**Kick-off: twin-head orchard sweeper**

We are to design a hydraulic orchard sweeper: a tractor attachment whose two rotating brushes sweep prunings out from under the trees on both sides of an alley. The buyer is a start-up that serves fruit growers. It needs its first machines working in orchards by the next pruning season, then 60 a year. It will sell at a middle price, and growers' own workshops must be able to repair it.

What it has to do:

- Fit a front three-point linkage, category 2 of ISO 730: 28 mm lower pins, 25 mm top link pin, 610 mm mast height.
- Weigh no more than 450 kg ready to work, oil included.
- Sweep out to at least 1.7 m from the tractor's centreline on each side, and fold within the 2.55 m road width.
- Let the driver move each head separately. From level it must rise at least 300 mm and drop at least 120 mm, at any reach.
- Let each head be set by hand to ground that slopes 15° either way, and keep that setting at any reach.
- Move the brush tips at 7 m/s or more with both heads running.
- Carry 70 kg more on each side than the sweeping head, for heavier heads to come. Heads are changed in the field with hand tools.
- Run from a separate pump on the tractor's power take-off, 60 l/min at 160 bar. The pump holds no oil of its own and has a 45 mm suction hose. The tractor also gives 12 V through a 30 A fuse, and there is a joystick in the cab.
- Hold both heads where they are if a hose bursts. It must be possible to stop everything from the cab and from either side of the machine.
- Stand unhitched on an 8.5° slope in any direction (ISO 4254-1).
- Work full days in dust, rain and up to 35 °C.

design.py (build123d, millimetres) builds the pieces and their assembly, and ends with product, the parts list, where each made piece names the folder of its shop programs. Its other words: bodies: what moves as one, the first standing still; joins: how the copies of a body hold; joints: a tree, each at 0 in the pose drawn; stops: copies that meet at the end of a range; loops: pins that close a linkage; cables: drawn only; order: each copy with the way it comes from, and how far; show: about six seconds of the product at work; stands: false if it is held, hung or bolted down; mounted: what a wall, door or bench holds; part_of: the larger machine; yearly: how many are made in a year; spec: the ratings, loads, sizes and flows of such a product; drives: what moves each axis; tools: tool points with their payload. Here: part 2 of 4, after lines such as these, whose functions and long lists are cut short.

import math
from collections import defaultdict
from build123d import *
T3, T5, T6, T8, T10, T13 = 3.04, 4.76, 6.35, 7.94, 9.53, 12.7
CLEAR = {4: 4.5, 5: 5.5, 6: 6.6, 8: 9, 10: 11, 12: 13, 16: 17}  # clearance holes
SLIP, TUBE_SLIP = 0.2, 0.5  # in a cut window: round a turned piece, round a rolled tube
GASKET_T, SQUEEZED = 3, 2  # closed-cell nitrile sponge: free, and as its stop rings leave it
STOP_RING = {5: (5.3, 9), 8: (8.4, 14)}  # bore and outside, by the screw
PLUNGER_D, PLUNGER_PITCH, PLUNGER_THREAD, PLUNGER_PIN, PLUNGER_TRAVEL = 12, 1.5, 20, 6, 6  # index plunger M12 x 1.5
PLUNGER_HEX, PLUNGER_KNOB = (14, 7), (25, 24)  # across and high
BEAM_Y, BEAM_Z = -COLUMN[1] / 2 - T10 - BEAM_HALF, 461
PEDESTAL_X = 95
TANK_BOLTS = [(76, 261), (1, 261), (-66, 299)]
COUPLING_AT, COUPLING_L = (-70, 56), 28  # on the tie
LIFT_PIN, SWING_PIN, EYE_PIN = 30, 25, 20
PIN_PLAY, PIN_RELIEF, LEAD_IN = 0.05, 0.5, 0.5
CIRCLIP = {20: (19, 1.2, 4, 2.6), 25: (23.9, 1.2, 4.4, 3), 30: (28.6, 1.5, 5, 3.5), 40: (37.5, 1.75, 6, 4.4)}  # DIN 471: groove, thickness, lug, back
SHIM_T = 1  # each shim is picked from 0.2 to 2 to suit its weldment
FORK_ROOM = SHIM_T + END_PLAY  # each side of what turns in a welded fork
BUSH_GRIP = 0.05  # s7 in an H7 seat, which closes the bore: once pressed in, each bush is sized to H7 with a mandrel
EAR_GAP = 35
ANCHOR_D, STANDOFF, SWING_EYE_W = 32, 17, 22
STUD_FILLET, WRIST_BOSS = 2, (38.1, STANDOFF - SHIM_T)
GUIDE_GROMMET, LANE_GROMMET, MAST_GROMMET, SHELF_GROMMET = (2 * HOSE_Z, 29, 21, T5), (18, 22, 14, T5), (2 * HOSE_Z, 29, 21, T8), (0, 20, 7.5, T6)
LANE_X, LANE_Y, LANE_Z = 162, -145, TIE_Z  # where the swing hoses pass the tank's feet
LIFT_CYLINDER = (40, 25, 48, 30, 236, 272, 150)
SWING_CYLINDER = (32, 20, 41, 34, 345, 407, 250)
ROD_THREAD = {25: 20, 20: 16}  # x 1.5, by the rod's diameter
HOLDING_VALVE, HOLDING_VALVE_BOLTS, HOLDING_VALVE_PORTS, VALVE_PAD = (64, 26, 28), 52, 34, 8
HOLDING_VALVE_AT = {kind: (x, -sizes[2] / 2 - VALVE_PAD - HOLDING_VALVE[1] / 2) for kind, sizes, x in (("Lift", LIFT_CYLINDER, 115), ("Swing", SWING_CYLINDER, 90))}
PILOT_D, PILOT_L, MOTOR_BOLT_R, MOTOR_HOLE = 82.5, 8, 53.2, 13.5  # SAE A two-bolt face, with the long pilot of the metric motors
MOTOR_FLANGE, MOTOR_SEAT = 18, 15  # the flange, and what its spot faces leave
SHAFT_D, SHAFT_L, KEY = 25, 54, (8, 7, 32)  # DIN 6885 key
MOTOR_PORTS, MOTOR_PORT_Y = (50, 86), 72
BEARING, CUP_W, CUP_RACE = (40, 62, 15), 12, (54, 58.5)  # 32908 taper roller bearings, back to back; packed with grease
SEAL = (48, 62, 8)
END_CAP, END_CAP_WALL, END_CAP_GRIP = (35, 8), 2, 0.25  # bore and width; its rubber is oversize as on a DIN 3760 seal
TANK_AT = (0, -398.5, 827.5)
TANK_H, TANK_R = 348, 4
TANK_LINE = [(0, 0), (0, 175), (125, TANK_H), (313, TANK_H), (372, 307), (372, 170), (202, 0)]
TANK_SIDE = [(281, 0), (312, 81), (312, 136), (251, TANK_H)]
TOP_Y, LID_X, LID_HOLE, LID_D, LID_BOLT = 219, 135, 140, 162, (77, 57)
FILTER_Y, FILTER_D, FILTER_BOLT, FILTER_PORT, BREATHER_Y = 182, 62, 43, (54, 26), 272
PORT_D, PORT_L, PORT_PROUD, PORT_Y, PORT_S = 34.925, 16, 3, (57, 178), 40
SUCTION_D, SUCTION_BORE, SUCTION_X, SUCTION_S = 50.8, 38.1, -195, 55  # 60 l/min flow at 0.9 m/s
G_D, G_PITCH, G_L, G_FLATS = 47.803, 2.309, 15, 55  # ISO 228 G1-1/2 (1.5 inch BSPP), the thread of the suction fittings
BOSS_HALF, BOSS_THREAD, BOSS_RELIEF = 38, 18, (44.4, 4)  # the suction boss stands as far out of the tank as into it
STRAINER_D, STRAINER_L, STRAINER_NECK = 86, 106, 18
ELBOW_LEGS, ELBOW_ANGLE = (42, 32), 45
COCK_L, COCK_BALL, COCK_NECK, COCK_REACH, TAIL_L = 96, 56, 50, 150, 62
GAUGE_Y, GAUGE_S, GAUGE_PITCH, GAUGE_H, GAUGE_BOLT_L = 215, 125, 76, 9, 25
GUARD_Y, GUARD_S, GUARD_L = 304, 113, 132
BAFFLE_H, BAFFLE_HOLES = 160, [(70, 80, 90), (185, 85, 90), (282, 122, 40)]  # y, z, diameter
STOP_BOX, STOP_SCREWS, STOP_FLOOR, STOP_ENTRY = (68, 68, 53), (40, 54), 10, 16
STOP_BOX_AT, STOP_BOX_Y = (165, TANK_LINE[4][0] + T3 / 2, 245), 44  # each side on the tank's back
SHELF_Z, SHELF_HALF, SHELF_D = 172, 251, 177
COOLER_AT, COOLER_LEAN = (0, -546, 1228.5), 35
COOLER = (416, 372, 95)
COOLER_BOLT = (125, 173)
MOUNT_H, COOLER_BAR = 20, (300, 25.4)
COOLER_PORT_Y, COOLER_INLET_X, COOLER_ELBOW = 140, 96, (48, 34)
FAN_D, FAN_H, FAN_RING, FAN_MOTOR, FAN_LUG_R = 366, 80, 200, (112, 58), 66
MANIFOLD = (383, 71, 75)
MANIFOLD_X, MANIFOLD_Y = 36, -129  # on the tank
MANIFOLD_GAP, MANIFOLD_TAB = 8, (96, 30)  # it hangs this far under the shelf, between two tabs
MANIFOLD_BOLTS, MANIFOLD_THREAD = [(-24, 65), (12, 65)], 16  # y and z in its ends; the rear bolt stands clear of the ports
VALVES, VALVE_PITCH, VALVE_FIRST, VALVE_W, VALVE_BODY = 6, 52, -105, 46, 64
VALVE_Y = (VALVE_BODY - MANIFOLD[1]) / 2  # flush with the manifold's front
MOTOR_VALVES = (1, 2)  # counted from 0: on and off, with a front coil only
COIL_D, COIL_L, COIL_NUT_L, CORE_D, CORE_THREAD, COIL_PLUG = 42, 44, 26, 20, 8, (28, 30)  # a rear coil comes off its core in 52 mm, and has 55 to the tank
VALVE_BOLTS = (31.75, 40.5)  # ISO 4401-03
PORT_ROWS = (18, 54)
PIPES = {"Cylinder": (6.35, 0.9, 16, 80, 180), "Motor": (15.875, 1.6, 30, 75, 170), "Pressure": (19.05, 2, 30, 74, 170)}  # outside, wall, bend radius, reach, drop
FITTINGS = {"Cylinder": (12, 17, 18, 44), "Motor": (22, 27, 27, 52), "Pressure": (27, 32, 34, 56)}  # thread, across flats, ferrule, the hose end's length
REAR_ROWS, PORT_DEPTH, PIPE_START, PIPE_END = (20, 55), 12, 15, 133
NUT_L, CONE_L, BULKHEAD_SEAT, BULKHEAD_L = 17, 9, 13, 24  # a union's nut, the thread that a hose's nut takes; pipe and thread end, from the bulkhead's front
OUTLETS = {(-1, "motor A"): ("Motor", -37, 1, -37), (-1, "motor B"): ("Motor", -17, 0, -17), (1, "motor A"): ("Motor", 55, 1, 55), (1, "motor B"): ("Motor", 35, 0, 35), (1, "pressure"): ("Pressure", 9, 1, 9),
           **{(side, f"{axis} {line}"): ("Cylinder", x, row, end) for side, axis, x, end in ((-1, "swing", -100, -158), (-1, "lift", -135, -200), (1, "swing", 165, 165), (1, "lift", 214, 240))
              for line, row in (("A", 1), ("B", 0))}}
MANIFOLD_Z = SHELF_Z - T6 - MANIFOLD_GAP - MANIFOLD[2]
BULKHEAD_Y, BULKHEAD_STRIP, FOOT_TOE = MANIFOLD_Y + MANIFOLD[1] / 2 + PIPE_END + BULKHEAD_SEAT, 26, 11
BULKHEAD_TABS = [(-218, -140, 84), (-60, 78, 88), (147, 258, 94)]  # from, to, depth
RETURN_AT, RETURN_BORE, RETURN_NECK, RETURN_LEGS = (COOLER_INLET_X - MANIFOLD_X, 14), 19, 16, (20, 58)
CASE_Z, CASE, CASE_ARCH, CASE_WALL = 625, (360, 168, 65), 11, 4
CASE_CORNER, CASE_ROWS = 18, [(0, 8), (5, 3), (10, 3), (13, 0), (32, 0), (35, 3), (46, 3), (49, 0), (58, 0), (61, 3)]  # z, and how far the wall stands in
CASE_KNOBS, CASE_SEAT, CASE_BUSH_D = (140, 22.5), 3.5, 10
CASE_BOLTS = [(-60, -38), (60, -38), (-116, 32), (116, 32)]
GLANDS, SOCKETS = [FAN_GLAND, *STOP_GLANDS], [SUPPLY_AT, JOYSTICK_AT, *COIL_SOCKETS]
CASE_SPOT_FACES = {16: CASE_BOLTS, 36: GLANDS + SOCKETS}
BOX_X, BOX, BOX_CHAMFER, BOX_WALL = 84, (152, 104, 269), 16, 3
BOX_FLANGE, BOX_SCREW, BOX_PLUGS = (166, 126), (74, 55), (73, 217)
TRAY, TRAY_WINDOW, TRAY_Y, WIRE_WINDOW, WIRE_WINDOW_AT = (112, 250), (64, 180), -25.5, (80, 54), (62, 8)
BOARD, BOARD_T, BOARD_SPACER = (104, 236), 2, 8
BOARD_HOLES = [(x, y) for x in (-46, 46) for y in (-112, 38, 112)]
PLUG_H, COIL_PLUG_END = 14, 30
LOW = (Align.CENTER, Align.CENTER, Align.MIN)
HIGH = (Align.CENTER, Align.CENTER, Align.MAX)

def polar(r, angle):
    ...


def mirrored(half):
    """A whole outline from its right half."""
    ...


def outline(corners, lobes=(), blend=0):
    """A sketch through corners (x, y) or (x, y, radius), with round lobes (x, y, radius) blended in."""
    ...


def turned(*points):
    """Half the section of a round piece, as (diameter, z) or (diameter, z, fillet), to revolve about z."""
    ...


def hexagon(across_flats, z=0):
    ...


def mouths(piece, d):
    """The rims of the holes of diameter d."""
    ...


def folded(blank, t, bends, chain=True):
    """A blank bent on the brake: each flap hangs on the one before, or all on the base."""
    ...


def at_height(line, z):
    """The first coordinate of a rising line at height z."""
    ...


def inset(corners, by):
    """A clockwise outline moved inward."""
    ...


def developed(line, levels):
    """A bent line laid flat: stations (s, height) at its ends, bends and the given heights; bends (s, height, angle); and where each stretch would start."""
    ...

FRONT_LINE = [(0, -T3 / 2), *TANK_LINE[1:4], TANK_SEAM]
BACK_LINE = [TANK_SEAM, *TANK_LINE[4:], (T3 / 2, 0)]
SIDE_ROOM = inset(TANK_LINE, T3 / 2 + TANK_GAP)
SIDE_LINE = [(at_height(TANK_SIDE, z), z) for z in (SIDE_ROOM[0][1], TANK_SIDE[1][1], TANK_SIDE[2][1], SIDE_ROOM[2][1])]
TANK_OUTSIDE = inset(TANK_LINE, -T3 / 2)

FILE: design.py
LID_BOLTS = [(way * (LID_X + end * LID_BOLT[0]), TOP_Y + end * LID_BOLT[1]) for way in (1, -1) for end in (1, -1)]
LID_ANGLE = math.degrees(math.atan2(*LID_BOLT[::-1]))
FILTER_BOLTS = [(way * FILTER_BOLT * 0.6, FILTER_Y + way * FILTER_BOLT * 0.8) for way in (1, -1)]


def wrap_blank(line, holes):
    """A sheet that wraps round the tank's sides; holes are (stretch, distance along it, x, diameter)."""
    stations, bends, starts = developed(line, [z for _, z in TANK_SIDE[1:3]])
    half = lambda z: at_height(TANK_SIDE, z) + T3 / 2 + 1
    with BuildSketch() as blank:
        add(outline(mirrored([(half(z), s) for s, z in stations])))
        for stretch, along, x, d in holes:
            with Locations((x, starts[stretch] + along)):
                Circle(d / 2, mode=Mode.SUBTRACT)
    return blank.sketch, T3, [((-half(z), s), (half(z), s), -angle, TANK_R) for s, z, angle in bends]


def tank_front_blank():
    top = [(-LID_X, TOP_Y, LID_HOLE), (LID_X, TOP_Y, LID_HOLE), (0, FILTER_Y, FILTER_D), (0, BREATHER_Y, 23), *[(x, y, CLEAR[8]) for x, y in LID_BOLTS + FILTER_BOLTS]]
    return wrap_blank(FRONT_LINE, [(2, y - TANK_LINE[2][0], x, d) for x, y, d in top])


def tank_back_blank():
    return wrap_blank(BACK_LINE, [(2, math.dist(*BACK_LINE[2:4]) - SUCTION_S, SUCTION_X, SUCTION_D + 2 * SLIP)])


def tank_side_blank(side):
    stations, bends, starts = developed(SIDE_LINE, [z for _, z in SIDE_ROOM])
    front, rear = SIDE_ROOM[:3], SIDE_ROOM[:2:-1]
    corner = lambda y, s, z: (y, s, TANK_R) if any(abs(y - a) + abs(z - b) < 0.01 for a, b in SIDE_ROOM[1:]) else (y, s)
    with BuildSketch() as blank:
        add(outline([corner(at_height(rear, z), s, z) for s, z in stations] + [corner(at_height(front, z), s, z) for s, z in stations[::-1]]))
        with Locations(*[(y, PORT_S) for y in PORT_Y]):
            Circle(PORT_D / 2 + SLIP, mode=Mode.SUBTRACT)
        if side > 0:
            with Locations(*[(GAUGE_Y, starts[2] + GAUGE_S + way * GAUGE_PITCH / 2) for way in (-1, 1)]):
                Circle(CLEAR[10] / 2, mode=Mode.SUBTRACT)
    return blank.sketch, T3, [((at_height(front, z), s), (at_height(rear, z), s), -side * angle, TANK_R) for s, z, angle in bends]


def make_tank_front():
    with BuildPart() as sheet:
        add(folded(*tank_front_blank()))
    return sheet.part


def make_tank_back():
    with BuildPart() as sheet:
        add(folded(*tank_back_blank()))
    return sheet.part


def make_right_tank_side():
    with BuildPart() as sheet:
        add(folded(*tank_side_blank(1)))
    return sheet.part


def make_left_tank_side():
    with BuildPart() as sheet:
        add(folded(*tank_side_blank(-1)))
    return sheet.part


def make_top_doubler():  # carries the threads under the tank's top, and is seal-welded to it
    with BuildPart() as doubler:
        with BuildSketch():
            RectangleRounded(LID_X + 20, LID_D + 6, 10)
            with GridLocations(2 * LID_X, 0, 2, 1):
                Circle(LID_D / 2 + 1)
            for way in (-1, 1):
                with Locations((way * LID_X, 0)):
                    SlotCenterToCenter(2 * math.hypot(*LID_BOLT), 24, rotation=way * LID_ANGLE)
        extrude(amount=T10 / 2, both=True)
        with GridLocations(2 * LID_X, 0, 2, 1):
            Hole(LID_HOLE / 2)
        with Locations((0, FILTER_Y - TOP_Y)):
            Hole(FILTER_D / 2)
        with Locations((0, BREATHER_Y - TOP_Y)):
            Hole(11)  # M22 x 1.5
        with Locations(*[(x, y - TOP_Y) for x, y in LID_BOLTS + FILTER_BOLTS]):
            Hole(4)  # M8
    return doubler.part


def make_gauge_doubler():
    with BuildPart() as doubler:
        with BuildSketch():
            SlotCenterToCenter(GAUGE_PITCH, 30, rotation=90)
        extrude(amount=T13 / 2, both=True)
        with GridLocations(0, GAUGE_PITCH, 1, 2):
            Hole(5)  # M10
    return doubler.part


def make_baffle():  # one stands over each foot and leads its load into floor, slope and front wall; they calm the oil too
    room = inset(TANK_LINE, T3 / 2)
    (front, floor), heel, drain = room[0], room[6][0], 10
    rear = lambda z: (at_height(room[:4:-1], z), z)
    with BuildPart() as baffle:
        extrude(outline([(front, floor + drain), (front + drain, floor), (heel - drain, floor), rear(floor + drain), rear(BAFFLE_H), (front, BAFFLE_H)]), T3 / 2, both=True)
        for y, z, d in BAFFLE_HOLES:
            with Locations((y, z)):
                Hole(d / 2)
    return baffle.part


def stop_screws():
    return [(STOP_BOX_Y + way * STOP_SCREWS[0] / 2, way * STOP_SCREWS[1] / 2) for way in (1, -1)]


def make_stop_bracket():
    half = STOP_BOX[1] / 2
    with BuildPart() as bracket:
        extrude(outline([(0, -half), (STOP_BOX_Y + half, -half, 5), (STOP_BOX_Y + half, half, 5), (0, half)]), T5 / 2, both=True)
        with Locations(*stop_screws()):
            Hole(2)  # M4
    return bracket.part


def port_boss(outside, thread):
    return turned((thread, PORT_PROUD - PORT_L), (outside, PORT_PROUD - PORT_L), (outside, PORT_PROUD - 0.5), (outside - 1, PORT_PROUD), (thread, PORT_PROUD))


def make_port_boss():
    with BuildPart() as boss:
        revolve(port_boss(PORT_D, 22))  # M22 x 1.5
    return boss.part


def boss_end():
    """From the tip of the suction boss to its plain middle."""
    (neck, groove), root = BOSS_RELIEF, BOSS_HALF - BOSS_THREAD
    return [(G_D - 3.2, BOSS_HALF), (G_D, BOSS_HALF - 1.6), (G_D, root), (neck, root), (neck, root - groove), (SUCTION_D, root - groove)]


def make_suction_boss():  # threaded G1-1/2 at both ends: the strainer screws on inside the tank, the elbow outside
    end = [(SUCTION_BORE, BOSS_HALF), *boss_end()]
    with BuildPart() as boss:
        revolve(turned(*end, *[(d, -z) for d, z in reversed(end)]))
    return boss.part


def guard_blank():
    with BuildSketch() as blank:
        add(outline(mirrored([(GUARD_L / 2, 0), (GUARD_L / 2, 86, 4)])))
    return blank.sketch, T3, [((-GUARD_L / 2, 19), (GUARD_L / 2, 19), 90, TANK_R)]


def make_side_guard():
    with BuildPart() as guard:
        add(folded(*guard_blank()))
    return guard.part


FOOT_BOLTS = [(y + BEAM_Y - TANK_AT[1], z + BEAM_Z - TANK_AT[2]) for y, z in TANK_BOLTS]


def make_tank_foot():
    heel, slope = TANK_OUTSIDE[6], TANK_OUTSIDE[:4:-1]
    with BuildPart() as foot:
        extrude(outline([(14, heel[1]), heel, (at_height(slope, 110), 110), (420, -50, 30), (428, -160, 15), (236, -150, 15), (222, -98, 20), (96, -FOOT_TOE, 40), (14, -FOOT_TOE, 4)]), T8 / 2, both=True)
        with BuildSketch():
            with Locations(*FOOT_BOLTS):
                SlotCenterToCenter(14, CLEAR[12], rotation=90)
        extrude(amount=T8, both=True, mode=Mode.SUBTRACT)
    return foot.part


FOOT_X = PEDESTAL_X + T10 + SHIM_T + T8  # the feet's outer faces


def make_hose_bracket():
    with BuildPart() as bracket:
        extrude(outline([(FOOT_X - LANE_X, -20), (29, -20, 19), (29, 20, 19), (FOOT_X - LANE_X, 20)]), T5 / 2, both=True)
        with BuildSketch():
            SlotCenterToCenter(*LANE_GROMMET[:2])
        extrude(amount=T5, both=True, mode=Mode.SUBTRACT)
    return bracket.part


def manifold_bolts():
    """The mouth of each tapped hole in the manifold's ends, and the way into it."""
    return [((way * MANIFOLD[0] / 2, y, z), -X * way) for way in (-1, 1) for y, z in MANIFOLD_BOLTS]


FAN_LEAD_AT = (-110, -45)


def make_shelf():
    with BuildPart() as shelf:
        extrude(outline(mirrored([(SHELF_HALF, -T3 / 2 - SHELF_D, 8), (SHELF_HALF, -T3 / 2)])), T6 / 2, both=True)
        for way in (-1, 1):
            for window in ([(155, -22, 5), (230, -22, 5), (155, -76, 5)], [(230, -40, 5), (230, -88, 5), (164, -88, 4)]):
                extrude(outline([(way * x, y, r) for x, y, r in window]), T6, both=True, mode=Mode.SUBTRACT)
        with BuildSketch():
            with Locations((-128, -167), (128, -167)):
                SlotOverall(50, 8)
        extrude(amount=T6, both=True, mode=Mode.SUBTRACT)
        with Locations((MANIFOLD_X + RETURN_AT[0], MANIFOLD_Y + RETURN_AT[1])):
            Hole(17)  # for the return adaptor
        with Locations(FAN_LEAD_AT):
            Hole(SHELF_GROMMET[1] / 2)
    return shelf.part


def make_shelf_gusset():
    with BuildPart() as gusset:
        extrude(outline([(0, 0), (-80, 0), (-80, -8), (-26, -24, 30), (-12, -72, 5), (0, -72)]), T5 / 2, both=True)
    return gusset.part


def pipe(kind):
    """Leaves its port along z, drops along x, and runs on along z."""
    d, wall, radius, reach, drop = PIPES[kind]
    with BuildPart() as tube:
        with BuildLine(Plane.XZ) as path:
            FilletPolyline((0, PIPE_START), (0, reach), (drop, reach), (drop, PIPE_END), radius=radius)
        with BuildSketch(Plane.XY.offset(PIPE_START)):
            Circle(d / 2)
            Circle(d / 2 - wall, mode=Mode.SUBTRACT)
        sweep(path=path.line)
    return tube.part


def make_cylinder_pipe():  # the lower one of a pair is turned end for end, and so drops in front of the upper
    return pipe("Cylinder")


def make_motor_pipe():
    return pipe("Motor")


def make_pressure_pipe():
    return pipe("Pressure")


def pipe_lean(line):
    """The angle from x at which a line's pipe drops."""
    kind, x, _, end = OUTLETS[line]
    return math.degrees(math.acos((end - x) / PIPES[kind][4]))


def make_bulkhead():  # hangs from the tank's floor, and is notched to sit on the toes of both feet
    top = -T3 / 2
    tabs = [corner for start, end, depth in BULKHEAD_TABS for corner in ((start, -BULKHEAD_STRIP, 8), (start, -depth, 12), (end, -depth, 12), (end, -BULKHEAD_STRIP, 8))]
    with BuildPart() as plate:
        extrude(outline([(tabs[0][0], top), *tabs[1:-1], (tabs[-1][0], top)]), T5 / 2, both=True)
        with Locations(*mirrored([(FOOT_X - T8 / 2, 0)])):
            Box(T8 + 2 * SLIP, 2 * FOOT_TOE, 2 * T5, mode=Mode.SUBTRACT)
        for line, (kind, _, row, end) in OUTLETS.items():
            with Locations((end, MANIFOLD_Z + REAR_ROWS[row] - polar(PIPES[kind][4], pipe_lean(line))[1])):
                Hole(FITTINGS[kind][0] / 2 + 0.5)
    return plate.part


def make_manifold_tab():
    """Drawn in the manifold's y and z."""
    front, top = -MANIFOLD[1] / 2, MANIFOLD[2] + MANIFOLD_GAP
    back, foot = front + MANIFOLD_TAB[0], top - MANIFOLD_TAB[1]
    with BuildPart() as tab:
        extrude(outline([(front, top), (front, foot, 6), (back, foot, 6), (back, top)]), T5 / 2, both=True)
        with Locations(*MANIFOLD_BOLTS):
            Hole(CLEAR[8] / 2)
    return tab.part


COOLER_PLACE = Pos(COOLER_AT) * Rot(90 - COOLER_LEAN, 0, 0)  # on the front face of the core, z toward the fan


def make_cooler_bracket():
    seat = lambda along: tuple((COOLER_PLACE * Pos(0, along, -COOLER[2] - MOUNT_H - T6)).position - Vector(TANK_AT))[1:]
    slope = lambda z: (at_height(TANK_OUTSIDE[1:3], z), z)
    low, high = seat(-COOLER[1] / 2), seat(COOLER[1] / 2 + 4)
    with BuildPart() as bracket:
        extrude(outline([(low[0], SHELF_Z), (-10, SHELF_Z), slope(SHELF_Z + 14), slope(TANK_H - 6), (high[0] + 16, high[1] - 12, 6), high, low]), T5 / 2, both=True)
        extrude(outline([(-100, 200, 12), (-22, 200, 12), (84, 345, 12), (52, 420, 12)]), T5, both=True, mode=Mode.SUBTRACT)  # lets the air in
    return bracket.part


def make_cooler_bar():
    with BuildPart() as bar:
        with BuildSketch():
            RectangleRounded(*COOLER_BAR, 4)
        extrude(amount=T6 / 2, both=True)
        with GridLocations(2 * COOLER_BOLT[0], 0, 2, 1):
            Hole(CLEAR[6] / 2)
    return bar.part


def lid_outline(hole):
    reach = math.hypot(*LID_BOLT)
    with BuildSketch() as sketch:
        Circle(LID_D / 2)
        SlotCenterToCenter(2 * reach, 28)
        fillet([v for v in sketch.vertices() if abs(Vector(v).length - LID_D / 2) < 0.01], 10)
        with GridLocations(2 * reach, 0, 2, 1):
            Circle(hole / 2, mode=Mode.SUBTRACT)
    return sketch.sketch


def make_tank_lid():  # closes a cleaning hole
    with BuildPart() as lid:
        extrude(lid_outline(CLEAR[8]), T5 / 2, both=True)
    return lid.part


def make_lid_gasket():
    with BuildPart() as gasket:
        extrude(lid_outline(STOP_RING[8][1] + 0.5), GASKET_T / 2, both=True)
        Hole(LID_HOLE / 2)
    return gasket.part


# ---------------------------------------------------------------- electrical housing

def case_outline(less, radius):
    """The housing's outline with its arched top, made smaller all round."""
    x, y = CASE[0] / 2 - less, CASE[1] / 2 - less
    with BuildSketch() as sketch:
        with BuildLine():
            Polyline((-x, y), (-x, -y), (x, -y), (x, y))
            ThreePointArc((x, y), (0, y + CASE_ARCH), (-x, y))
        make_face()
        fillet(sketch.vertices(), radius)
    return sketch.sketch


def case_body(depth, wall=0):
    """The outside of the housing, or with a wall its inside: two stiffening bands, and three knobs on the arch."""
    rows = inset([(0, CASE[1]), (depth + wall, CASE[1]), (depth + wall, CASE_ROWS[-1][1]), *CASE_ROWS[::-1]], wall)[:1:-1]
    with BuildPart() as body:
        loft([Pos(0, 0, z) * case_outline(less, CASE_CORNER - less) for z, less in rows], ruled=True)
        for x in (-CASE_KNOBS[0], 0, CASE_KNOBS[0]):
            with Locations(Plane((x, CASE[1] / 2 + CASE_ARCH * (1 - (2 * x / CASE[0]) ** 2) + 4 - wall, CASE_KNOBS[1]), z_dir=(0, 1, 0))):
                Cone(10.5 - 0.4 * wall, 4.5 - 0.4 * wall, 6, align=HIGH)
    return body.part


def case_holes():
    return [(spot, d) for spots, d in ((CASE_BOLTS, CASE_BUSH_D + 0.5), (GLANDS, 20.5), (SOCKETS, 24.5)) for spot in spots]


def make_junction_housing():
    with BuildPart() as case:
        add(case_body(CASE[2]))
        add(case_body(CASE[2], CASE_WALL), mode=Mode.SUBTRACT)
        for d, spots in CASE_SPOT_FACES.items():
            with Locations(*[(*spot, CASE_SEAT) for spot in spots]):
                Cylinder(d / 2, CASE_WALL, align=LOW, mode=Mode.SUBTRACT)
        for spot, d in case_holes():
            with Locations(spot):
                Hole(d / 2)
    return case.part


def make_housing_gasket():
    with BuildPart() as gasket:
        extrude(case_outline(2, CASE_CORNER - 2), GASKET_T / 2, both=True)
        extrude(case_outline(11, CASE_CORNER - 11), GASKET_T, both=True, mode=Mode.SUBTRACT)
    return gasket.part


def box_screws(x=0):
    return [(x + i * BOX_SCREW[0], j * BOX_SCREW[1]) for i in (-1, 1) for j in (-1, 1)]


def make_mounting_plate():
    with BuildPart() as plate:
        extrude(case_outline(2, 6), T6 / 2, both=True)
        with BuildSketch():
            with Locations(*mirrored([WIRE_WINDOW_AT])):
                RectangleRounded(*WIRE_WINDOW, 10)
        extrude(amount=T6, both=True, mode=Mode.SUBTRACT)
        with Locations(*CASE_BOLTS):
            Hole(CLEAR[6] / 2)
        with Locations(*box_screws(-BOX_X), *box_screws(BOX_X)):
            Hole(2.5)  # M5
    return plate.part

def make_tray():
    with BuildPart() as tray:
        extrude(outline(mirrored([(TRAY[0] / 2, -TRAY[1] / 2, 8), (TRAY[0] / 2, TRAY[1] / 2)])), T5 / 2, both=True)
        with BuildSketch():
            RectangleRounded(*TRAY_WINDOW, 15)
        extrude(amount=T5, both=True, mode=Mode.SUBTRACT)
        with Locations(*BOARD_HOLES):
            Hole(2)  # M4
    return tray.part


def box_body(skirt):
    """The outside of a cover, with its flange drawn down by skirt."""
    with BuildPart() as body:
        Box(*BOX, align=LOW)
        chamfer(body.edges().filter_by(lambda edge: edge.center().Z > 1), BOX_CHAMFER)
        with BuildSketch(Plane.XY.offset(BOX_WALL)):
            RectangleRounded(*BOX_FLANGE, 10)
        extrude(amount=-BOX_WALL - skirt)
    return body.part


def make_cover_box():
    width, height, length = BOX
    with BuildPart() as room:
        Box(width - 2 * BOX_WALL, height - 2 * BOX_WALL, length - BOX_WALL, align=LOW)
        chamfer(room.edges().filter_by(lambda edge: edge.center().Z > 1), BOX_CHAMFER - BOX_WALL * (2 - math.sqrt(2)))
    with BuildPart() as box:
        add(box_body(0))
        add(room.part, mode=Mode.SUBTRACT)
        fillet(box.faces().sort_by(Axis.Z)[0].inner_wires()[0].edges(), BOX_WALL - 0.2)
        with Locations(*box_screws()):
            Hole(CLEAR[5] / 2)
        with Locations(Plane.XZ.offset(-height / 2)):
            with Locations(*[(0, z) for z in BOX_PLUGS]):
                Cylinder(12.5, 4 * BOX_WALL, mode=Mode.SUBTRACT)
    return box.part


def box_frame(more, hole):
    """The outline of a cover's flange, with a window that is larger by more all round than the cover."""
    with BuildSketch() as window:
        Rectangle(BOX[0] + 2 * more, BOX[1] + 2 * more)
        chamfer(window.vertices(), BOX_CHAMFER + more * (2 - math.sqrt(2)))
    with BuildSketch() as sketch:
        RectangleRounded(*BOX_FLANGE, 10)
        add(window.sketch, mode=Mode.SUBTRACT)
        with Locations(*box_screws()):
            Circle(hole / 2, mode=Mode.SUBTRACT)
    return sketch.sketch


def make_cover_gasket():
    with BuildPart() as gasket:
        extrude(box_frame(-BOX_WALL, STOP_RING[5][1] + 0.5), GASKET_T / 2, both=True)
    return gasket.part


def make_cover_frame():  # spreads the screws' force over the soft flange
    with BuildPart() as frame:
        extrude(box_frame(1, CLEAR[5]), T3 / 2, both=True)
    return frame.part


def make_relay_board():
    with BuildPart() as board:
        with BuildSketch():
            RectangleRounded(*BOARD, 3)
        extrude(amount=BOARD_T)
        with Locations(*BOARD_HOLES):
            Hole(2.15)
    return board.part


# ---------------------------------------------------------------- bought units

def stub(start, way, d, length):
    """A round stub from start along way: ports, pipes and bosses of the bought units."""
    return Solid.make_cylinder(d / 2, length, Plane(start, z_dir=way))


def pad_holes(kind):
    """The mouths of the holes for the holding valve's screws."""
    x, y = HOLDING_VALVE_AT[kind]
    return [(x + way * HOLDING_VALVE_BOLTS / 2, y + HOLDING_VALVE[1] / 2, 0) for way in (-1, 1)]


def cylinder_barrel(kind, sizes, eye_d, eye_w, pin, mouth):
    """The pin lies along z; the pad for the holding valve looks along -y."""
    (bore, rod, tube, start, end, closed, stroke), x = sizes, HOLDING_VALVE_AT[kind][0]
    with BuildPart() as barrel:
        add(stub((start, 0, 0), (1, 0, 0), tube, end - start))
        chamfer(barrel.edges().filter_by(GeomType.CIRCLE), 2)
        with Locations((start / 2 + 1, 0, 0)):
            Box(start, eye_d * 0.6, eye_w - 4)
        Cylinder(eye_d / 2, eye_w)
        Hole(pin / 2)
        chamfer(mouths(barrel, pin), mouth)
        add(stub((end - 18 - stroke - 20, 0, 0), (1, 0, 0), bore, stroke + 20), mode=Mode.SUBTRACT)
        add(stub((end - 20, 0, 0), (1, 0, 0), rod + 0.1, 22), mode=Mode.SUBTRACT)
        add(stub((x + 50, -tube / 2 - 2, 0), (1, 0, 0), 8, end - x - 72))  # pipe to the rod side
        with Locations((x, 2 - tube / 2, 0)):
            Box(100, VALVE_PAD + 2, 20, align=(Align.CENTER, Align.MAX, Align.CENTER))
        for spot in pad_holes(kind):
            add(stub(spot, (0, 1, 0), 5, 10.5), mode=Mode.SUBTRACT)  # M5
    return barrel.part


def cylinder_rod(sizes):
    """About the pin of its eye, with the piston toward -x."""
    bore, rod, tube, start, end, closed, stroke = sizes
    piston = end - 18 - stroke - 20 - closed
    with BuildPart() as part:
        add(stub((piston, 0, 0), (1, 0, 0), bore - 0.1, 20))
        add(stub((piston, 0, 0), (1, 0, 0), rod, end - closed + 3 - piston))
        add(stub((end - closed + 3, 0, 0), (1, 0, 0), ROD_THREAD[rod], 14))
    return part.part


def cylinder_eye(sizes, outside, wide, bush, pin, mouth):
    bore, rod, tube, start, end, closed, stroke = sizes
    with BuildPart() as eye:
        Cylinder(outside / 2, wide)
        fillet(eye.edges().filter_by(GeomType.CIRCLE), 4)
        add(stub((end - closed + 3, 0, 0), (1, 0, 0), min(rod + 4, wide - 1), closed - end - 3))
        add(stub((end - closed + 3, 0, 0), (1, 0, 0), ROD_THREAD[rod], 16), mode=Mode.SUBTRACT)
        Cylinder(pin / 2 + 5, bush)
        Hole(pin / 2)
        chamfer(mouths(eye, pin), mouth)
    return eye.part


def make_lift_barrel():
    return cylinder_barrel("Lift", LIFT_CYLINDER, 46, EAR_GAP - 2 * FORK_ROOM, EYE_PIN, LEAD_IN)


def make_lift_rod():
    return cylinder_rod(LIFT_CYLINDER)


def make_lift_eye():
    return cylinder_eye(LIFT_CYLINDER, 64, 30, EAR_GAP - 2 * FORK_ROOM, EYE_PIN, LEAD_IN)


def holding_ports():
    """The tips of the holding valve's two unions."""
    return [(way * HOLDING_VALVE_PORTS / 2, 0, HOLDING_VALVE[2] / 2 + 8 + CONE_L) for way in (-1, 1)]


def make_holding_valve():  # dual counterbalance valve with two opposed adjusters
    (length, thick, width), (thread, flats, *_) = HOLDING_VALVE, FITTINGS["Cylinder"]
    with BuildPart() as valve:
        Box(*HOLDING_VALVE)
        for way, (x, y, tip) in zip((-1, 1), holding_ports()):
            add(stub((way * length / 2, 0, 0), (way, 0, 0), 16, 12))
            extrude(Pos(x, y) * hexagon(flats, width / 2), 6)
            add(stub((x, y, width / 2), (0, 0, 1), thread, tip - width / 2))
            add(stub((way * HOLDING_VALVE_BOLTS / 2, -thick / 2, 0), (0, 1, 0), CLEAR[5], thick), mode=Mode.SUBTRACT)
    return valve.part


def make_swing_barrel():
    return cylinder_barrel("Swing", SWING_CYLINDER, 44, SWING_EYE_W, SWING_PIN, STUD_FILLET)


def make_swing_rod():
    return cylinder_rod(SWING_CYLINDER)


def make_swing_eye():
    return cylinder_eye(SWING_CYLINDER, 46, SWING_EYE_W - 2, SWING_EYE_W, SWING_PIN, STUD_FILLET)


def make_motor_body():
    """The mounting face is on z = 0, the ports look along +y."""
    with BuildPart() as motor:
        with BuildSketch():
            Ellipse(80, 57)
        extrude(amount=MOTOR_FLANGE)
        fillet(motor.edges().group_by(Axis.Z)[-1], 3)
        Box(150, 120, 3 * MOTOR_FLANGE, mode=Mode.INTERSECT)
        revolve(turned((0, -PILOT_L), (PILOT_D - 1, -PILOT_L), (PILOT_D, 0.5 - PILOT_L), (PILOT_D, 1), (85, 1), (85, 80), (100, 84), (100, 114), (97, 115), (100, 116), (100, 125), (97, 126), (100, 127), (100, 137), (98, 141), (93, 143), (0, 143)))
        with Locations((0, 0, 143)):
            with PolarLocations(35, 7, 90):
                Cylinder(7, 5, align=LOW)
        with BuildSketch(Plane.XZ):
            with Locations((0, sum(MOTOR_PORTS) / 2)):
                SlotCenterToCenter(MOTOR_PORTS[1] - MOTOR_PORTS[0], 38, rotation=90)
        extrude(amount=-56)
        for z in MOTOR_PORTS:
            add(stub((0, 50, z), (0, 1, 0), 24, MOTOR_PORT_Y - 50))  # G1/2 unions
        revolve(turned((0, -PILOT_L), (SHAFT_D + 0.1, -PILOT_L), (SHAFT_D + 0.1, 10), (45.1, 10), (45.1, 70), (0, 70)), mode=Mode.SUBTRACT)
        with GridLocations(2 * MOTOR_BOLT_R, 0, 2, 1):
            with Locations((0, 0, MOTOR_FLANGE)):
                CounterBoreHole(MOTOR_HOLE / 2, 10, MOTOR_FLANGE - MOTOR_SEAT, MOTOR_FLANGE)
    return motor.part


def make_key():
    with BuildPart() as key:
        with BuildSketch(Plane.YZ.offset(SHAFT_D / 2 - 4)):
            with Locations((0, 4 + KEY[2] / 2 - SHAFT_L)):
                SlotOverall(KEY[2], KEY[0], rotation=90)
        extrude(amount=KEY[1])
    return key.part


def make_motor_shaft():
    with BuildPart() as shaft:
        revolve(turned((0, -SHAFT_L), (SHAFT_D - 2, -SHAFT_L), (SHAFT_D, 1 - SHAFT_L), (SHAFT_D, 10.1), (45, 10.1), (45, 69.9), (0, 69.9)))
        add(make_key(), mode=Mode.SUBTRACT)
    return shaft.part


def make_cooler_core():
    width, height, depth = COOLER
    off, spout = COOLER_ELBOW
    with BuildPart() as core:
        with BuildSketch():  # shroud
            Rectangle(width, height)
        extrude(amount=-31)
        chamfer(core.edges().group_by(Axis.Z)[-1].filter_by(Axis.Y), 6)
        for less, top, thick in ((3, -31, 30), (0, -61, 14), (1.5, -75, 4), (0, -79, depth - 79)):  # the seams of core and frame
            with BuildSketch(Plane.XY.offset(top)) as layer:
                Rectangle(width - 2 * less, height - 2 * less)
                chamfer(layer.vertices(), 5)
            extrude(amount=-thick)
        with Locations((0, 0, -2)):
            Cylinder(FAN_D / 2 - 12, 28, align=HIGH, mode=Mode.SUBTRACT)
        Cylinder(FAN_D / 2 - 50, 10, mode=Mode.SUBTRACT)
        with Locations((0, 0, -depth / 2 - 15)):
            with GridLocations(22, 0, 16, 1):
                Box(12, 240, depth - 26, mode=Mode.SUBTRACT)  # air ways between the oil tubes
        with GridLocations(2 * COOLER_BOLT[0], 2 * COOLER_BOLT[1], 2, 2):
            Hole(CLEAR[6] / 2)
        for x, way in ((COOLER_INLET_X, 1), (0, -1)):  # the oil enters at the top and leaves at the bottom, by elbows
            add(stub((x, way * COOLER_PORT_Y, -depth), (0, 0, -1), 36, off + 18))
            add(stub((x, way * COOLER_PORT_Y, -depth - off), (0, -way, 0), 34, spout))
        extrude(Pos(COOLER_INLET_X - 50, COOLER_PORT_Y) * hexagon(32, -depth), -14)  # the bypass valve
    return core.part


def make_fan_case():
    with BuildPart() as case:
        revolve(turned((FAN_D - 8, 0), (FAN_D + 6, 0), (FAN_D + 6, 8), (FAN_D, 8), (FAN_D, FAN_H - 7), (FAN_D - 4, FAN_H - 2), (FAN_D - 14, FAN_H),
                       (FAN_RING + 4, FAN_H), (FAN_RING + 4, FAN_H - 2), (FAN_RING, FAN_H - 2), (FAN_RING, FAN_H + 3), (0, FAN_H + 3), (0, FAN_H - 4), (FAN_D - 14, FAN_H - 4), (FAN_D - 8, FAN_H - 8)))
        with BuildSketch(Plane.XY.offset(FAN_H)) as motor:  # a round body, with four lugs blended in
            Circle(FAN_MOTOR[0] / 2)
            with PolarLocations(FAN_LUG_R, 4):
                Circle(13)
            fillet([v for v in motor.vertices() if abs(Vector(v).length - FAN_MOTOR[0] / 2) < 0.01], 14)
        extrude(amount=FAN_MOTOR[1])
        chamfer(case.edges().group_by(Axis.Z)[-1], 2)
        with Locations((0, 0, FAN_H + FAN_MOTOR[1])):
            with PolarLocations(FAN_LUG_R, 4):
                Hole(4.5, 8)
        with Locations((0, 0, FAN_H - 5)):
            Cylinder(6.05, 45, align=LOW, mode=Mode.SUBTRACT)
        with Locations((0, 0, FAN_H / 2)):
            with PolarLocations(FAN_D / 2, 32, 20, 140, endpoint=True):
                Box(16, 10, FAN_H - 24, mode=Mode.SUBTRACT)  # the air leaves upward
    return case.part


def make_fan_wheel():
    with BuildPart() as wheel:
        revolve(turned((0, FAN_H - 12), (FAN_D - 36, FAN_H - 12), (FAN_D - 36, FAN_H - 9), (40, FAN_H - 9), (40, FAN_H - 4.1), (12, FAN_H - 4.1), (12, FAN_H + 39.9), (0, FAN_H + 39.9)))
        with BuildSketch(Plane.XY.offset(6)):
            with PolarLocations(122, 9):
                Rectangle(96, 3, rotation=50)
        extrude(amount=FAN_H - 17)
    return wheel.part


def valve_xs():
    return [VALVE_FIRST + i * VALVE_PITCH for i in range(VALVES)]


def valve_bolts():
    return [(x + spot.position.X, VALVE_Y + spot.position.Y) for x in valve_xs() for spot in GridLocations(*VALVE_BOLTS, 2, 2).local_locations]


def rear_ports():
    """Thread, x and z of the ports in the manifold's back."""
    return [(FITTINGS[kind][0], x - MANIFOLD_X, REAR_ROWS[row]) for kind, x, row, _ in OUTLETS.values()]


def make_manifold():
    length, depth, height = MANIFOLD
    with BuildPart() as block:
        Box(length, depth, height, align=LOW)
        with Locations(Plane.XZ.offset(depth / 2)):
            with Locations(*[(x, z) for x in valve_xs() for z in PORT_ROWS]):
                Hole(9.5, 3)  # the front ports, shut by domed plugs
                with Locations((0, 0, -5)):
                    Sphere(8.5)
        add(stub((-155, -depth / 2, 48), (0, -1, 0), 28, 28))  # relief valve
        add(stub((-155, -depth / 2, 48), (0, -1, 0), 20, 42))
        extrude(Pos(-155, -depth / 2, 48) * Plane.XZ.location * hexagon(8, 42), -6, mode=Mode.SUBTRACT)  # its adjuster's socket
        with Locations(Plane.YZ.offset(-length / 2)):
            with Locations((-17, 36), (17, 36)):
                Cylinder(13, 6, mode=Mode.SUBTRACT)
            with Locations((-26, 10), (26, 10)):  # spare fixing holes
                Cylinder(4, 16, mode=Mode.SUBTRACT)
        for d, x, z in rear_ports():
            add(stub((x, depth / 2, z), (0, -1, 0), d, PORT_DEPTH + 2), mode=Mode.SUBTRACT)
        add(stub((*RETURN_AT, height), (0, 0, -1), FITTINGS["Pressure"][0], PORT_DEPTH + 2), mode=Mode.SUBTRACT)
        for mouth, way in manifold_bolts():
            add(stub(mouth, way, 8, MANIFOLD_THREAD), mode=Mode.SUBTRACT)  # M8
        with Locations(*valve_bolts()):
            Cylinder(2.5, 12, align=LOW, mode=Mode.SUBTRACT)  # M5
    return block.part


def pipe_union(kind):
    (d, wall, *_), (thread, flats, *_) = PIPES[kind], FITTINGS[kind]
    with BuildPart() as union:
        revolve(turned((0, -PORT_DEPTH), (thread - 2, -PORT_DEPTH), (thread, 1 - PORT_DEPTH), (thread, PIPE_START), (0, PIPE_START)))
        extrude(hexagon(flats), 9)
        extrude(hexagon(flats, PIPE_START - 2), NUT_L)
        Hole(d / 2 - wall)
        add(stub((0, 0, PIPE_START), (0, 0, 1), d, NUT_L), mode=Mode.SUBTRACT)
    return union.part


def bulkhead_union(kind):  # its hexagon lies on the bulkhead's front, z = 0
    (d, wall, *_), (thread, flats, *_) = PIPES[kind], FITTINGS[kind]
    with BuildPart() as union:
        revolve(turned((0, -BULKHEAD_SEAT), (thread, -BULKHEAD_SEAT), (thread, BULKHEAD_L - 1), (thread - 2, BULKHEAD_L), (0, BULKHEAD_L)))
        extrude(hexagon(flats), -8)
        extrude(hexagon(flats, 2 - BULKHEAD_SEAT), -NUT_L)
        Hole(d / 2 - wall)
        add(stub((0, 0, -BULKHEAD_SEAT), (0, 0, -1), d, NUT_L), mode=Mode.SUBTRACT)
    return union.part


def hose_end(kind):  # a swivel nut and a crimped ferrule; the union's tip is on z = 0
    (d, wall, *_), (thread, flats, ferrule, length) = PIPES[kind], FITTINGS[kind]
    with BuildPart() as end:
        revolve(turned((0, 0), (thread, 0), (thread, 11), (ferrule, 12), (ferrule, length - 1), (ferrule - 2, length), (0, length)))
        extrude(hexagon(flats, -CONE_L), NUT_L)
        Hole(d / 2 - wall)
        add(stub((0, 0, 0), (0, 0, -1), thread, CONE_L), mode=Mode.SUBTRACT)
    return end.part


RETURN_TIP = RETURN_NECK + 12 + CONE_L
RETURN_END = Pos(0, 0, RETURN_LEGS[0]) * Rot(0, ELBOW_ANGLE, 0) * Pos(0, 0, RETURN_LEGS[1])


def make_return_adaptor():  # its neck reaches through the shelf
    thread, flats, *_ = FITTINGS["Pressure"]
    with BuildPart() as adaptor:
        revolve(turned((0, -PORT_DEPTH), (thread - 2, -PORT_DEPTH), (thread, 1 - PORT_DEPTH), (thread, 0), (flats, 0), (flats, 3), (thread, 4), (thread, RETURN_TIP), (0, RETURN_TIP)))
        extrude(hexagon(flats, RETURN_NECK), 9)
        Hole(RETURN_BORE / 2)
    return adaptor.part


def make_return_hose_end():
    (thread, flats, ferrule, _), end = FITTINGS["Pressure"], Plane(RETURN_END)
    with BuildPart() as fitting:
        with BuildLine() as path:
            FilletPolyline((0, 0, 2), (0, 0, RETURN_LEGS[0]), end.origin - end.z_dir * 38, radius=30)
        with BuildSketch(Plane.XY.offset(2)):
            Circle(thread / 2 - 2)
            Circle(RETURN_BORE / 2, mode=Mode.SUBTRACT)
        sweep(path=path.line)
        with BuildSketch(end):
            Circle(ferrule / 2)
            Circle(RETURN_BORE / 2 + 1, mode=Mode.SUBTRACT)
        extrude(amount=-40)
        with BuildSketch(Plane.XY.offset(-CONE_L)):  # swivel nut
            add(hexagon(flats))
            Circle(RETURN_BORE / 2 + 1, mode=Mode.SUBTRACT)
        extrude(amount=NUT_L - 2)
        add(stub((0, 0, 0), (0, 0, -1), thread, CONE_L), mode=Mode.SUBTRACT)
    return fitting.part


def valve_body(ways):
    """A solenoid's core tube looks along y each of these ways; an end without one has a cap."""
    with BuildPart() as body:
        Box(VALVE_W, VALVE_BODY, VALVE_W, align=HIGH)
        chamfer(body.edges().group_by(Axis.Z)[0].filter_by(Axis.Y), 2)
        for way in (-1, 1):
            add(stub((0, way * VALVE_BODY / 2, -VALVE_W / 2), (0, way, 0), *((CORE_D, COIL_L + CORE_THREAD) if way in ways else (28, 8))))
        with GridLocations(*VALVE_BOLTS, 2, 2):
            Hole(CLEAR[5] / 2)
    return body.part


def make_valve_body():
    return valve_body((-1, 1))


def make_motor_valve_body():
    return valve_body((-1,))


def coils():
    """x and way along y of each coil."""
    return [(x, way) for n, x in enumerate(valve_xs()) for way in (-1, 1) if way < 0 or n not in MOTOR_VALVES]


def make_valve_coil():
    with BuildPart() as coil:
        Cylinder(COIL_D / 2, COIL_L, align=LOW)
        fillet(coil.edges().group_by(Axis.Z)[-1], 2)
        with Locations((0, 0, COIL_L / 2)):
            Box(COIL_PLUG[0], COIL_PLUG[1], COIL_PLUG[0], align=(Align.CENTER, Align.MAX, Align.CENTER))  # keyed plug
        Hole(CORE_D / 2 + 0.1)
    return coil.part


def make_coil_nut():
    with BuildPart() as nut:
        revolve(turned((0, CORE_THREAD + 2), (CORE_D, CORE_THREAD + 2), (CORE_D, 0), (COIL_D - 1, 0), (COIL_D - 1, 14), (34, 17), (32, COIL_NUT_L), (14, COIL_NUT_L), (14, COIL_NUT_L - 2), (0, COIL_NUT_L - 2)))
    return nut.part


def make_return_filter():
    with BuildPart() as unit:
        with BuildSketch():
            Circle(38)
            SlotCenterToCenter(2 * FILTER_BOLT, 22, rotation=math.degrees(math.atan2(0.8, 0.6)))
        extrude(amount=8)
        revolve(turned((0, -190), (54, -190), (FILTER_D - 2, -184), (FILTER_D - 2, 44), (52, 48), (0, 48)))
        add(stub((0, 0, FILTER_PORT[1]), (0, -1, 0), 34, FILTER_PORT[0]))
        add(stub((0, 0, FILTER_PORT[1]), (0, -1, 0), RETURN_BORE, FILTER_PORT[0]), mode=Mode.SUBTRACT)
        add(stub((0, 0, 36), (0, 0, -1), 30, 230), mode=Mode.SUBTRACT)
        with Locations(*[(x, y - FILTER_Y, 8) for x, y in FILTER_BOLTS]):
            Hole(CLEAR[8] / 2, 8)
    return unit.part


def make_breather():
    with BuildPart() as breather:
        revolve(turned((12, -11), (22, -11), (22, 0), (30, 0), (30, 10), (46, 12), (46, 34), (40, 38), (0, 38), (0, 20), (12, 20)))
    return breather.part


def make_strainer():
    neck, end = STRAINER_NECK - G_L, STRAINER_L - G_L
    with BuildPart() as strainer:
        revolve(turned((SUCTION_BORE, neck), (STRAINER_D, neck), (STRAINER_D, end), (0, end), (0, end - 3), (STRAINER_D - 6, end - 3), (STRAINER_D - 6, neck + 6), (SUCTION_BORE, neck + 6)))
        with BuildSketch(Plane.XY.offset(-G_L)):
            add(hexagon(G_FLATS))
            Circle(SUCTION_BORE / 2, mode=Mode.SUBTRACT)
        extrude(amount=STRAINER_NECK)
        Cylinder(G_D / 2, G_L, align=HIGH, mode=Mode.SUBTRACT)
        with Locations((0, 0, (neck + end + 3) / 2)):
            with PolarLocations(STRAINER_D / 2, 16):
                Box(10, 12, end - neck - 11, mode=Mode.SUBTRACT)
    return strainer.part


ELBOW_END = Pos(0, 0, ELBOW_LEGS[0]) * Rot(0, ELBOW_ANGLE, 0) * Pos(0, 0, ELBOW_LEGS[1])


def make_suction_elbow():
    knee, (rise, run) = ELBOW_LEGS[0], polar(ELBOW_LEGS[1] + G_L, ELBOW_ANGLE)
    with BuildPart() as elbow:
        with BuildLine(Plane.XZ) as path:
            FilletPolyline((0, G_L + 2), (0, knee), (run, knee + rise), radius=38)
        with BuildSketch(Plane.XY.offset(G_L + 2)):
            Circle(G_D / 2)
            Circle(SUCTION_BORE / 2, mode=Mode.SUBTRACT)
        sweep(path=path.line)
        with BuildSketch():  # swivel nut
            add(hexagon(G_FLATS))
            Circle(SUCTION_BORE / 2 + 2, mode=Mode.SUBTRACT)
        extrude(amount=G_L + 6)
        Cylinder(G_D / 2, G_L, align=LOW, mode=Mode.SUBTRACT)
    return elbow.part


def make_suction_cock():  # the stem stands along x
    middle = (0, 0, COCK_L / 2)
    with BuildPart() as body:
        add(stub((0, 0, G_L + 3), (0, 0, 1), COCK_BALL + 9, COCK_L - 2 * (G_L + 3)))
        for z in (0, COCK_L - G_L - 3):
            extrude(hexagon(G_FLATS, z), G_L + 3)
        add(stub(middle, (1, 0, 0), 22, COCK_NECK))
        Hole(SUCTION_BORE / 2)
        for z, way in ((0, 1), (COCK_L, -1)):
            add(stub((0, 0, z), (0, 0, way), G_D, G_L + 2), mode=Mode.SUBTRACT)
        with Locations(middle):
            Sphere(COCK_BALL / 2 + 0.05, mode=Mode.SUBTRACT)
        add(stub(middle, (1, 0, 0), 12.1, COCK_NECK), mode=Mode.SUBTRACT)
    return body.part


def make_cock_lever():
    middle = (0, 0, COCK_L / 2)
    with BuildPart() as lever:
        with Locations(middle):
            Sphere(COCK_BALL / 2)
        add(stub(middle, (1, 0, 0), 12, COCK_NECK + 9))
        Hole(SUCTION_BORE / 2)
        with BuildSketch(Plane.XZ * Pos(COCK_NECK + 2, COCK_L / 2)):
            with BuildLine() as strip:
                FilletPolyline((0, -10), (0, 14), (14, 30), (14, COCK_REACH), radius=6)
            trace(strip.line, 3.4)
        extrude(amount=11, both=True)
    return lever.part


def make_hose_tail():  # for the pump's 45 mm hose
    with BuildPart() as tail:
        revolve(turned((0, -G_L), (G_D, -G_L), (G_D, 10), (44, 10), (44, 30), (46, 30), (44, 46), (46, 46), (43, TAIL_L), (0, TAIL_L)))
        extrude(hexagon(50), 10)
        Hole(SUCTION_BORE / 2)
    return tail.part


def make_level_gauge():
    with BuildPart() as gauge:
        with BuildSketch():
            SlotCenterToCenter(GAUGE_PITCH, 22, rotation=90)
        extrude(amount=GAUGE_H)
        fillet(gauge.edges().group_by(Axis.Z)[-1], 1.5)
        with GridLocations(0, GAUGE_PITCH, 1, 2):
            Hole(5.1)
    return gauge.part


def make_gauge_bolt():  # hollow: it lets the oil into the gauge
    with BuildPart() as bolt:
        add(make_bolt(10, GAUGE_BOLT_L))
        with Locations((0, 0, -2)):
            Cylinder(2, GAUGE_BOLT_L, align=HIGH, mode=Mode.SUBTRACT)
        add(stub((0, -6, -GAUGE_H / 2), (0, 1, 0), 3, 12), mode=Mode.SUBTRACT)
    return bolt.part


def make_port_plug():
    with BuildPart() as plug:
        revolve(turned((0, -14), (20, -14), (22, -13), (22, -2.25), (19.6, -2.25), (19.6, 0), (27, 0), (27, 4), (0, 4)))
        extrude(hexagon(10, 4), -7.5, mode=Mode.SUBTRACT)
    return plug.part


def make_pressure_coupling():  # screwed, with an open bore, so that nothing can shut the pump off from the relief valve
    (d, wall, *_), (thread, flats, *_) = PIPES["Pressure"], FITTINGS["Pressure"]
    with BuildPart() as coupling:
        revolve(turned((0, -COUPLING_L), (thread, -COUPLING_L), (thread, 23), (thread - 2, 24), (0, 24)))
        extrude(hexagon(flats), 10)
        Hole(d / 2 - wall)
    return coupling.part


def make_rubber_mount():
    with BuildPart() as mount:
        revolve(turned((0, -18), (5, -18), (6, -17.5), (6, 0), (25, 0), (25, MOUNT_H), (6, MOUNT_H), (6, MOUNT_H - 6), (0, MOUNT_H - 6)))
    return mount.part


def make_power_module():  # fuses, main relay and fan relay on one base
    with BuildPart() as module:
        with BuildSketch():
            RectangleRounded(*BOARD, 6)
        extrude(amount=4)
        with Locations((0, -45, 0)):
            Box(78, 100, 38, align=LOW)
        with Locations((-18, 45, 0), (18, 45, 0)):
            Box(30, 30, 46, align=LOW)
        with Locations((0, 88, 0)):
            Box(72, 22, 30, align=LOW)  # keyed sockets
        with Locations(*BOARD_HOLES):
            Hole(CLEAR[4] / 2)
    return module.part


def make_stop_box():
    width, height, depth = STOP_BOX
    with BuildPart() as box:
        with BuildSketch():
            RectangleRounded(width, height, 5)
        extrude(amount=depth)
        with Locations((0, 0, depth)):
            with GridLocations(*STOP_SCREWS, 2, 2):
                CounterBoreHole(CLEAR[4] / 2, 4, depth - STOP_FLOOR, depth)
        add(stub((0, -height / 2, STOP_ENTRY), (0, 1, 0), 20, 14), mode=Mode.SUBTRACT)  # M20 x 1.5
    return box.part


def make_stop_button():
    with BuildPart() as button:
        revolve(turned((0, 0), (29.5, 0), (29.5, 11), (20, 11), (20, 20), (40, 20), (40, 32), (30, 39), (0, 39)))
    return button.part


def make_panel_socket():
    with BuildPart() as socket:
        revolve(turned((0, -14), (24, -14), (24, 0), (34, 0), (34, 4), (28, 4), (28, 22), (22, 22), (22, 8), (0, 8)))
        with Locations((0, 10.5, 8)):
            Box(3, 3, 14, align=LOW)  # key
    return socket.part


def make_coil_plug():  # as it sits on its socket
    with BuildPart() as plug:
        revolve(turned((0, 8), (20.8, 8), (21.8, 8.5), (21.8, 22), (28, 22), (28, 12), (34, 12), (34, 26), (26, COIL_PLUG_END), (0, COIL_PLUG_END)))
        with Locations((0, 10.5, 8)):
            Box(3.2, 3.2, 14, align=LOW, mode=Mode.SUBTRACT)  # keyway
    return plug.part


def make_gland():
    with BuildPart() as gland:
        revolve(turned((0, -11), (20, -11), (20, 0), (24, 0), (24, 19), (16, 27), (0, 27)))
        extrude(hexagon(25), 6.5)
        Cylinder(5, 60, mode=Mode.SUBTRACT)
    return gland.part


def make_panel_nut(thread, across_flats):
    with BuildPart() as nut:
        extrude(hexagon(across_flats), 6)
        Hole(thread / 2)
    return nut.part


def make_hole_plug():
    with BuildPart() as plug:
        revolve(turned((0, 0), (22.4, 0), (22.4, -9.5), (24, -9.5), (25.8, -BOX_WALL - 1), (25, -BOX_WALL), (25, 0), (30, 0), (30, 1), (28, 1.5), (0, 1.5)))
    return plug.part


def make_grommet(pitch, hole, bore, plate):
    with BuildPart() as grommet:
        for d, half, mode in ((hole + 3, plate / 2 + 2, Mode.ADD), (hole + 8, plate / 2, Mode.SUBTRACT), (hole, plate / 2, Mode.ADD), (bore, plate, Mode.SUBTRACT)):
            with BuildSketch():
                SlotCenterToCenter(pitch, d, rotation=90) if pitch else Circle(d / 2)
            extrude(amount=half, both=True, mode=mode)
    return grommet.part


def make_ring(bore, outside, height):
    """Washers, shims and spacers."""
    with BuildPart() as ring:
        Cylinder(outside / 2, height, align=LOW)
        Hole(bore / 2)
    return ring.part


def make_bush(bore, seat, length, flange, thick):
    outside = seat + BUSH_GRIP
    with BuildPart() as bush:
        revolve(turned((bore, thick - 0.6), (bore + 1.2, thick), (flange - 1.2, thick), (flange, thick - 0.6), (flange, 0), (outside, 0), (outside, thick - length + 0.6), (outside - 1.2, thick - length), (bore, thick - length)))
    return bush.part


def make_circlip(d):
    groove, thick, lug, back = CIRCLIP[d]
    with BuildPart() as clip:
        with BuildSketch():
            with Locations((0, 0.2 * back)):
                Circle(groove / 2 + 0.8 * back)
            Rectangle(12, groove / 2 + lug, align=(Align.CENTER, Align.MAX))
            Circle(groove / 2 + lug, mode=Mode.INTERSECT)
            Circle(groove / 2, mode=Mode.SUBTRACT)
            Rectangle(4, groove, align=(Align.CENTER, Align.MAX), mode=Mode.SUBTRACT)
        extrude(amount=thick)
    return clip.part


def make_bearing_cup():
    """Its back lies on z = 0."""
    with BuildPart() as cup:
        revolve(turned((CUP_RACE[0], 0), (BEARING[1], 0, 0.6), (BEARING[1], CUP_W), (CUP_RACE[1], CUP_W)))
    return cup.part


def make_bearing_cone():
    bore, _, wide = BEARING
    with BuildPart() as cone:
        revolve(turned((bore, 0), (CUP_RACE[0] - 0.1, 0), (CUP_RACE[1] - 0.1, CUP_W), (bore + 12, CUP_W + 1), (bore + 12, wide), (bore, wide, 0.6)))
    return cone.part


def make_shaft_seal():
    d, outside, wide = SEAL
    with BuildPart() as seal:
        revolve(turned((outside - 1.2, 0), (outside, 0.8), (outside, wide - 0.8), (outside - 1.2, wide), (outside - 4.5, wide), (outside - 4.5, 2.2), (d + 4.8, 2.2), (d + 4.8, 7.6), (d + 3.6, 7.6), (d, 5.8), (d + 3.4, 2), (d + 3.4, 0)))
    return seal.part


def make_end_cap():  # shuts the spindle's bore, and with it the keyway, against dust and water
    bore, wide = END_CAP
    outside, inside = bore + END_CAP_GRIP, bore - 2 * END_CAP_WALL
    with BuildPart() as cap:
        revolve(turned((0, 0), (outside, 0, 0.5), (outside, wide - 1.5), (outside - 1.2, wide), (inside, wide), (inside, END_CAP_WALL, 1), (0, END_CAP_WALL)))
    return cap.part


def make_grease_nipple():
    with BuildPart() as nipple:
        revolve(turned((0, -5.5), (5, -5.5), (6, -5), (6, 3), (4.9, 4.4), (4.9, 5.8), (6.5, 6.8), (6.5, 7.9), (3.2, 10.5), (0, 10.5)))
        extrude(hexagon(7), 3)
    return nipple.part


def make_plunger_body():  # its hexagon seats on z = 0
    with BuildPart() as body:
        revolve(shank(PLUNGER_D, PLUNGER_THREAD))
        extrude(hexagon(PLUNGER_HEX[0]), PLUNGER_HEX[1])
        Hole(PLUNGER_PIN / 2 + 0.03)
    return body.part


def make_plunger_pin():
    (knob, high), low, tip = PLUNGER_KNOB, PLUNGER_HEX[1] + 0.3, -PLUNGER_THREAD - PLUNGER_TRAVEL
    with BuildPart() as pin:
        revolve(turned((0, tip), (PLUNGER_PIN - 1, tip), (PLUNGER_PIN, tip + 0.5), (PLUNGER_PIN, low), (0.6 * knob, low), (0.6 * knob, low + 0.4 * high, 6),
                       (knob, low + 0.6 * high, 3), (knob, low + high, 6), (0, low + high)))
    return pin.part


HEX = {6: (10, 4, 5.2, 7), 8: (13, 5.3, 6.8, 9.2), 10: (16, 6.4, 8.4, 11.4), 12: (18, 7.5, 10.8, 14.4), 16: (24, 10, 14.8, 19.6)}  # across flats, head, nut, nut with its collar
CAP = {4: (7, 3), 5: (8.5, 4), 6: (10, 5), 12: (18, 10)}  # head, key
WASHER = {10: (10.5, 20, 2), 12: (13, 24, 2.5), 16: (17, 30, 3)}
WEDGE_WASHER = {8: (8.7, 13.5, 2), 10: (10.7, 16.6, 2)}


def shank(d, length):
    return turned((0, -length), (d - 1.2, -length), (d, 0.6 - length), (d, 0), (0, 0))


def make_bolt(d, length):
    flats, head = HEX[d][:2]
    with BuildPart() as bolt:
        extrude(hexagon(flats), head)
        revolve(turned((0, 0), (flats, 0), (1.2 * flats, 0.08 * flats), (1.2 * flats, head - 0.08 * flats), (flats, head), (0, head)), mode=Mode.INTERSECT)
        revolve(shank(d, length))
    return bolt.part


def make_cap_screw(d, length):
    head, key = CAP[d]
    with BuildPart() as screw:
        revolve(turned((0, 0), (head, 0), (head, 0.9 * d), (head - 0.2 * d, d), (0, d)))
        extrude(hexagon(key, d), -0.55 * d, mode=Mode.SUBTRACT)
        revolve(shank(d, length))
    return screw.part


def make_lock_nut(d):
    flats, _, body, height = HEX[d]
    with BuildPart() as nut:
        extrude(hexagon(flats), body)
        revolve(turned((0, 0), (flats, 0), (1.2 * flats, 0.08 * flats), (1.2 * flats, body - 0.08 * flats), (flats, body), (0, body)), mode=Mode.INTERSECT)
        revolve(turned((0, body), (0.94 * flats, body), (0.8 * flats, height), (0, height)))
        Hole(d / 2)
    return nut.part

# ---------------------------------------------------------------- placing and fitting
# Screws that have neither lock nut nor wedge washer are set in a compound that locks and seals their threads.

PLACES, BODIES = defaultdict(list), defaultdict(list, frame=[])
JOINS, ORDER, JOINTS, JOINT_STOPS, LOOPS, DRIVES, TOOLS = [], [], [], [], [], [], []
HANDS = {1: "right", -1: "left"}
X, Y, Z = Vector(1, 0, 0), Vector(0, 1, 0), Vector(0, 0, 1)
ACROSS, FACING, OVER = Plane.YZ.location, Plane.XZ.location, Rot(180, 0, 0)  # a piece's z to the right, forward, down


def listed(vector):
    return list(vector)
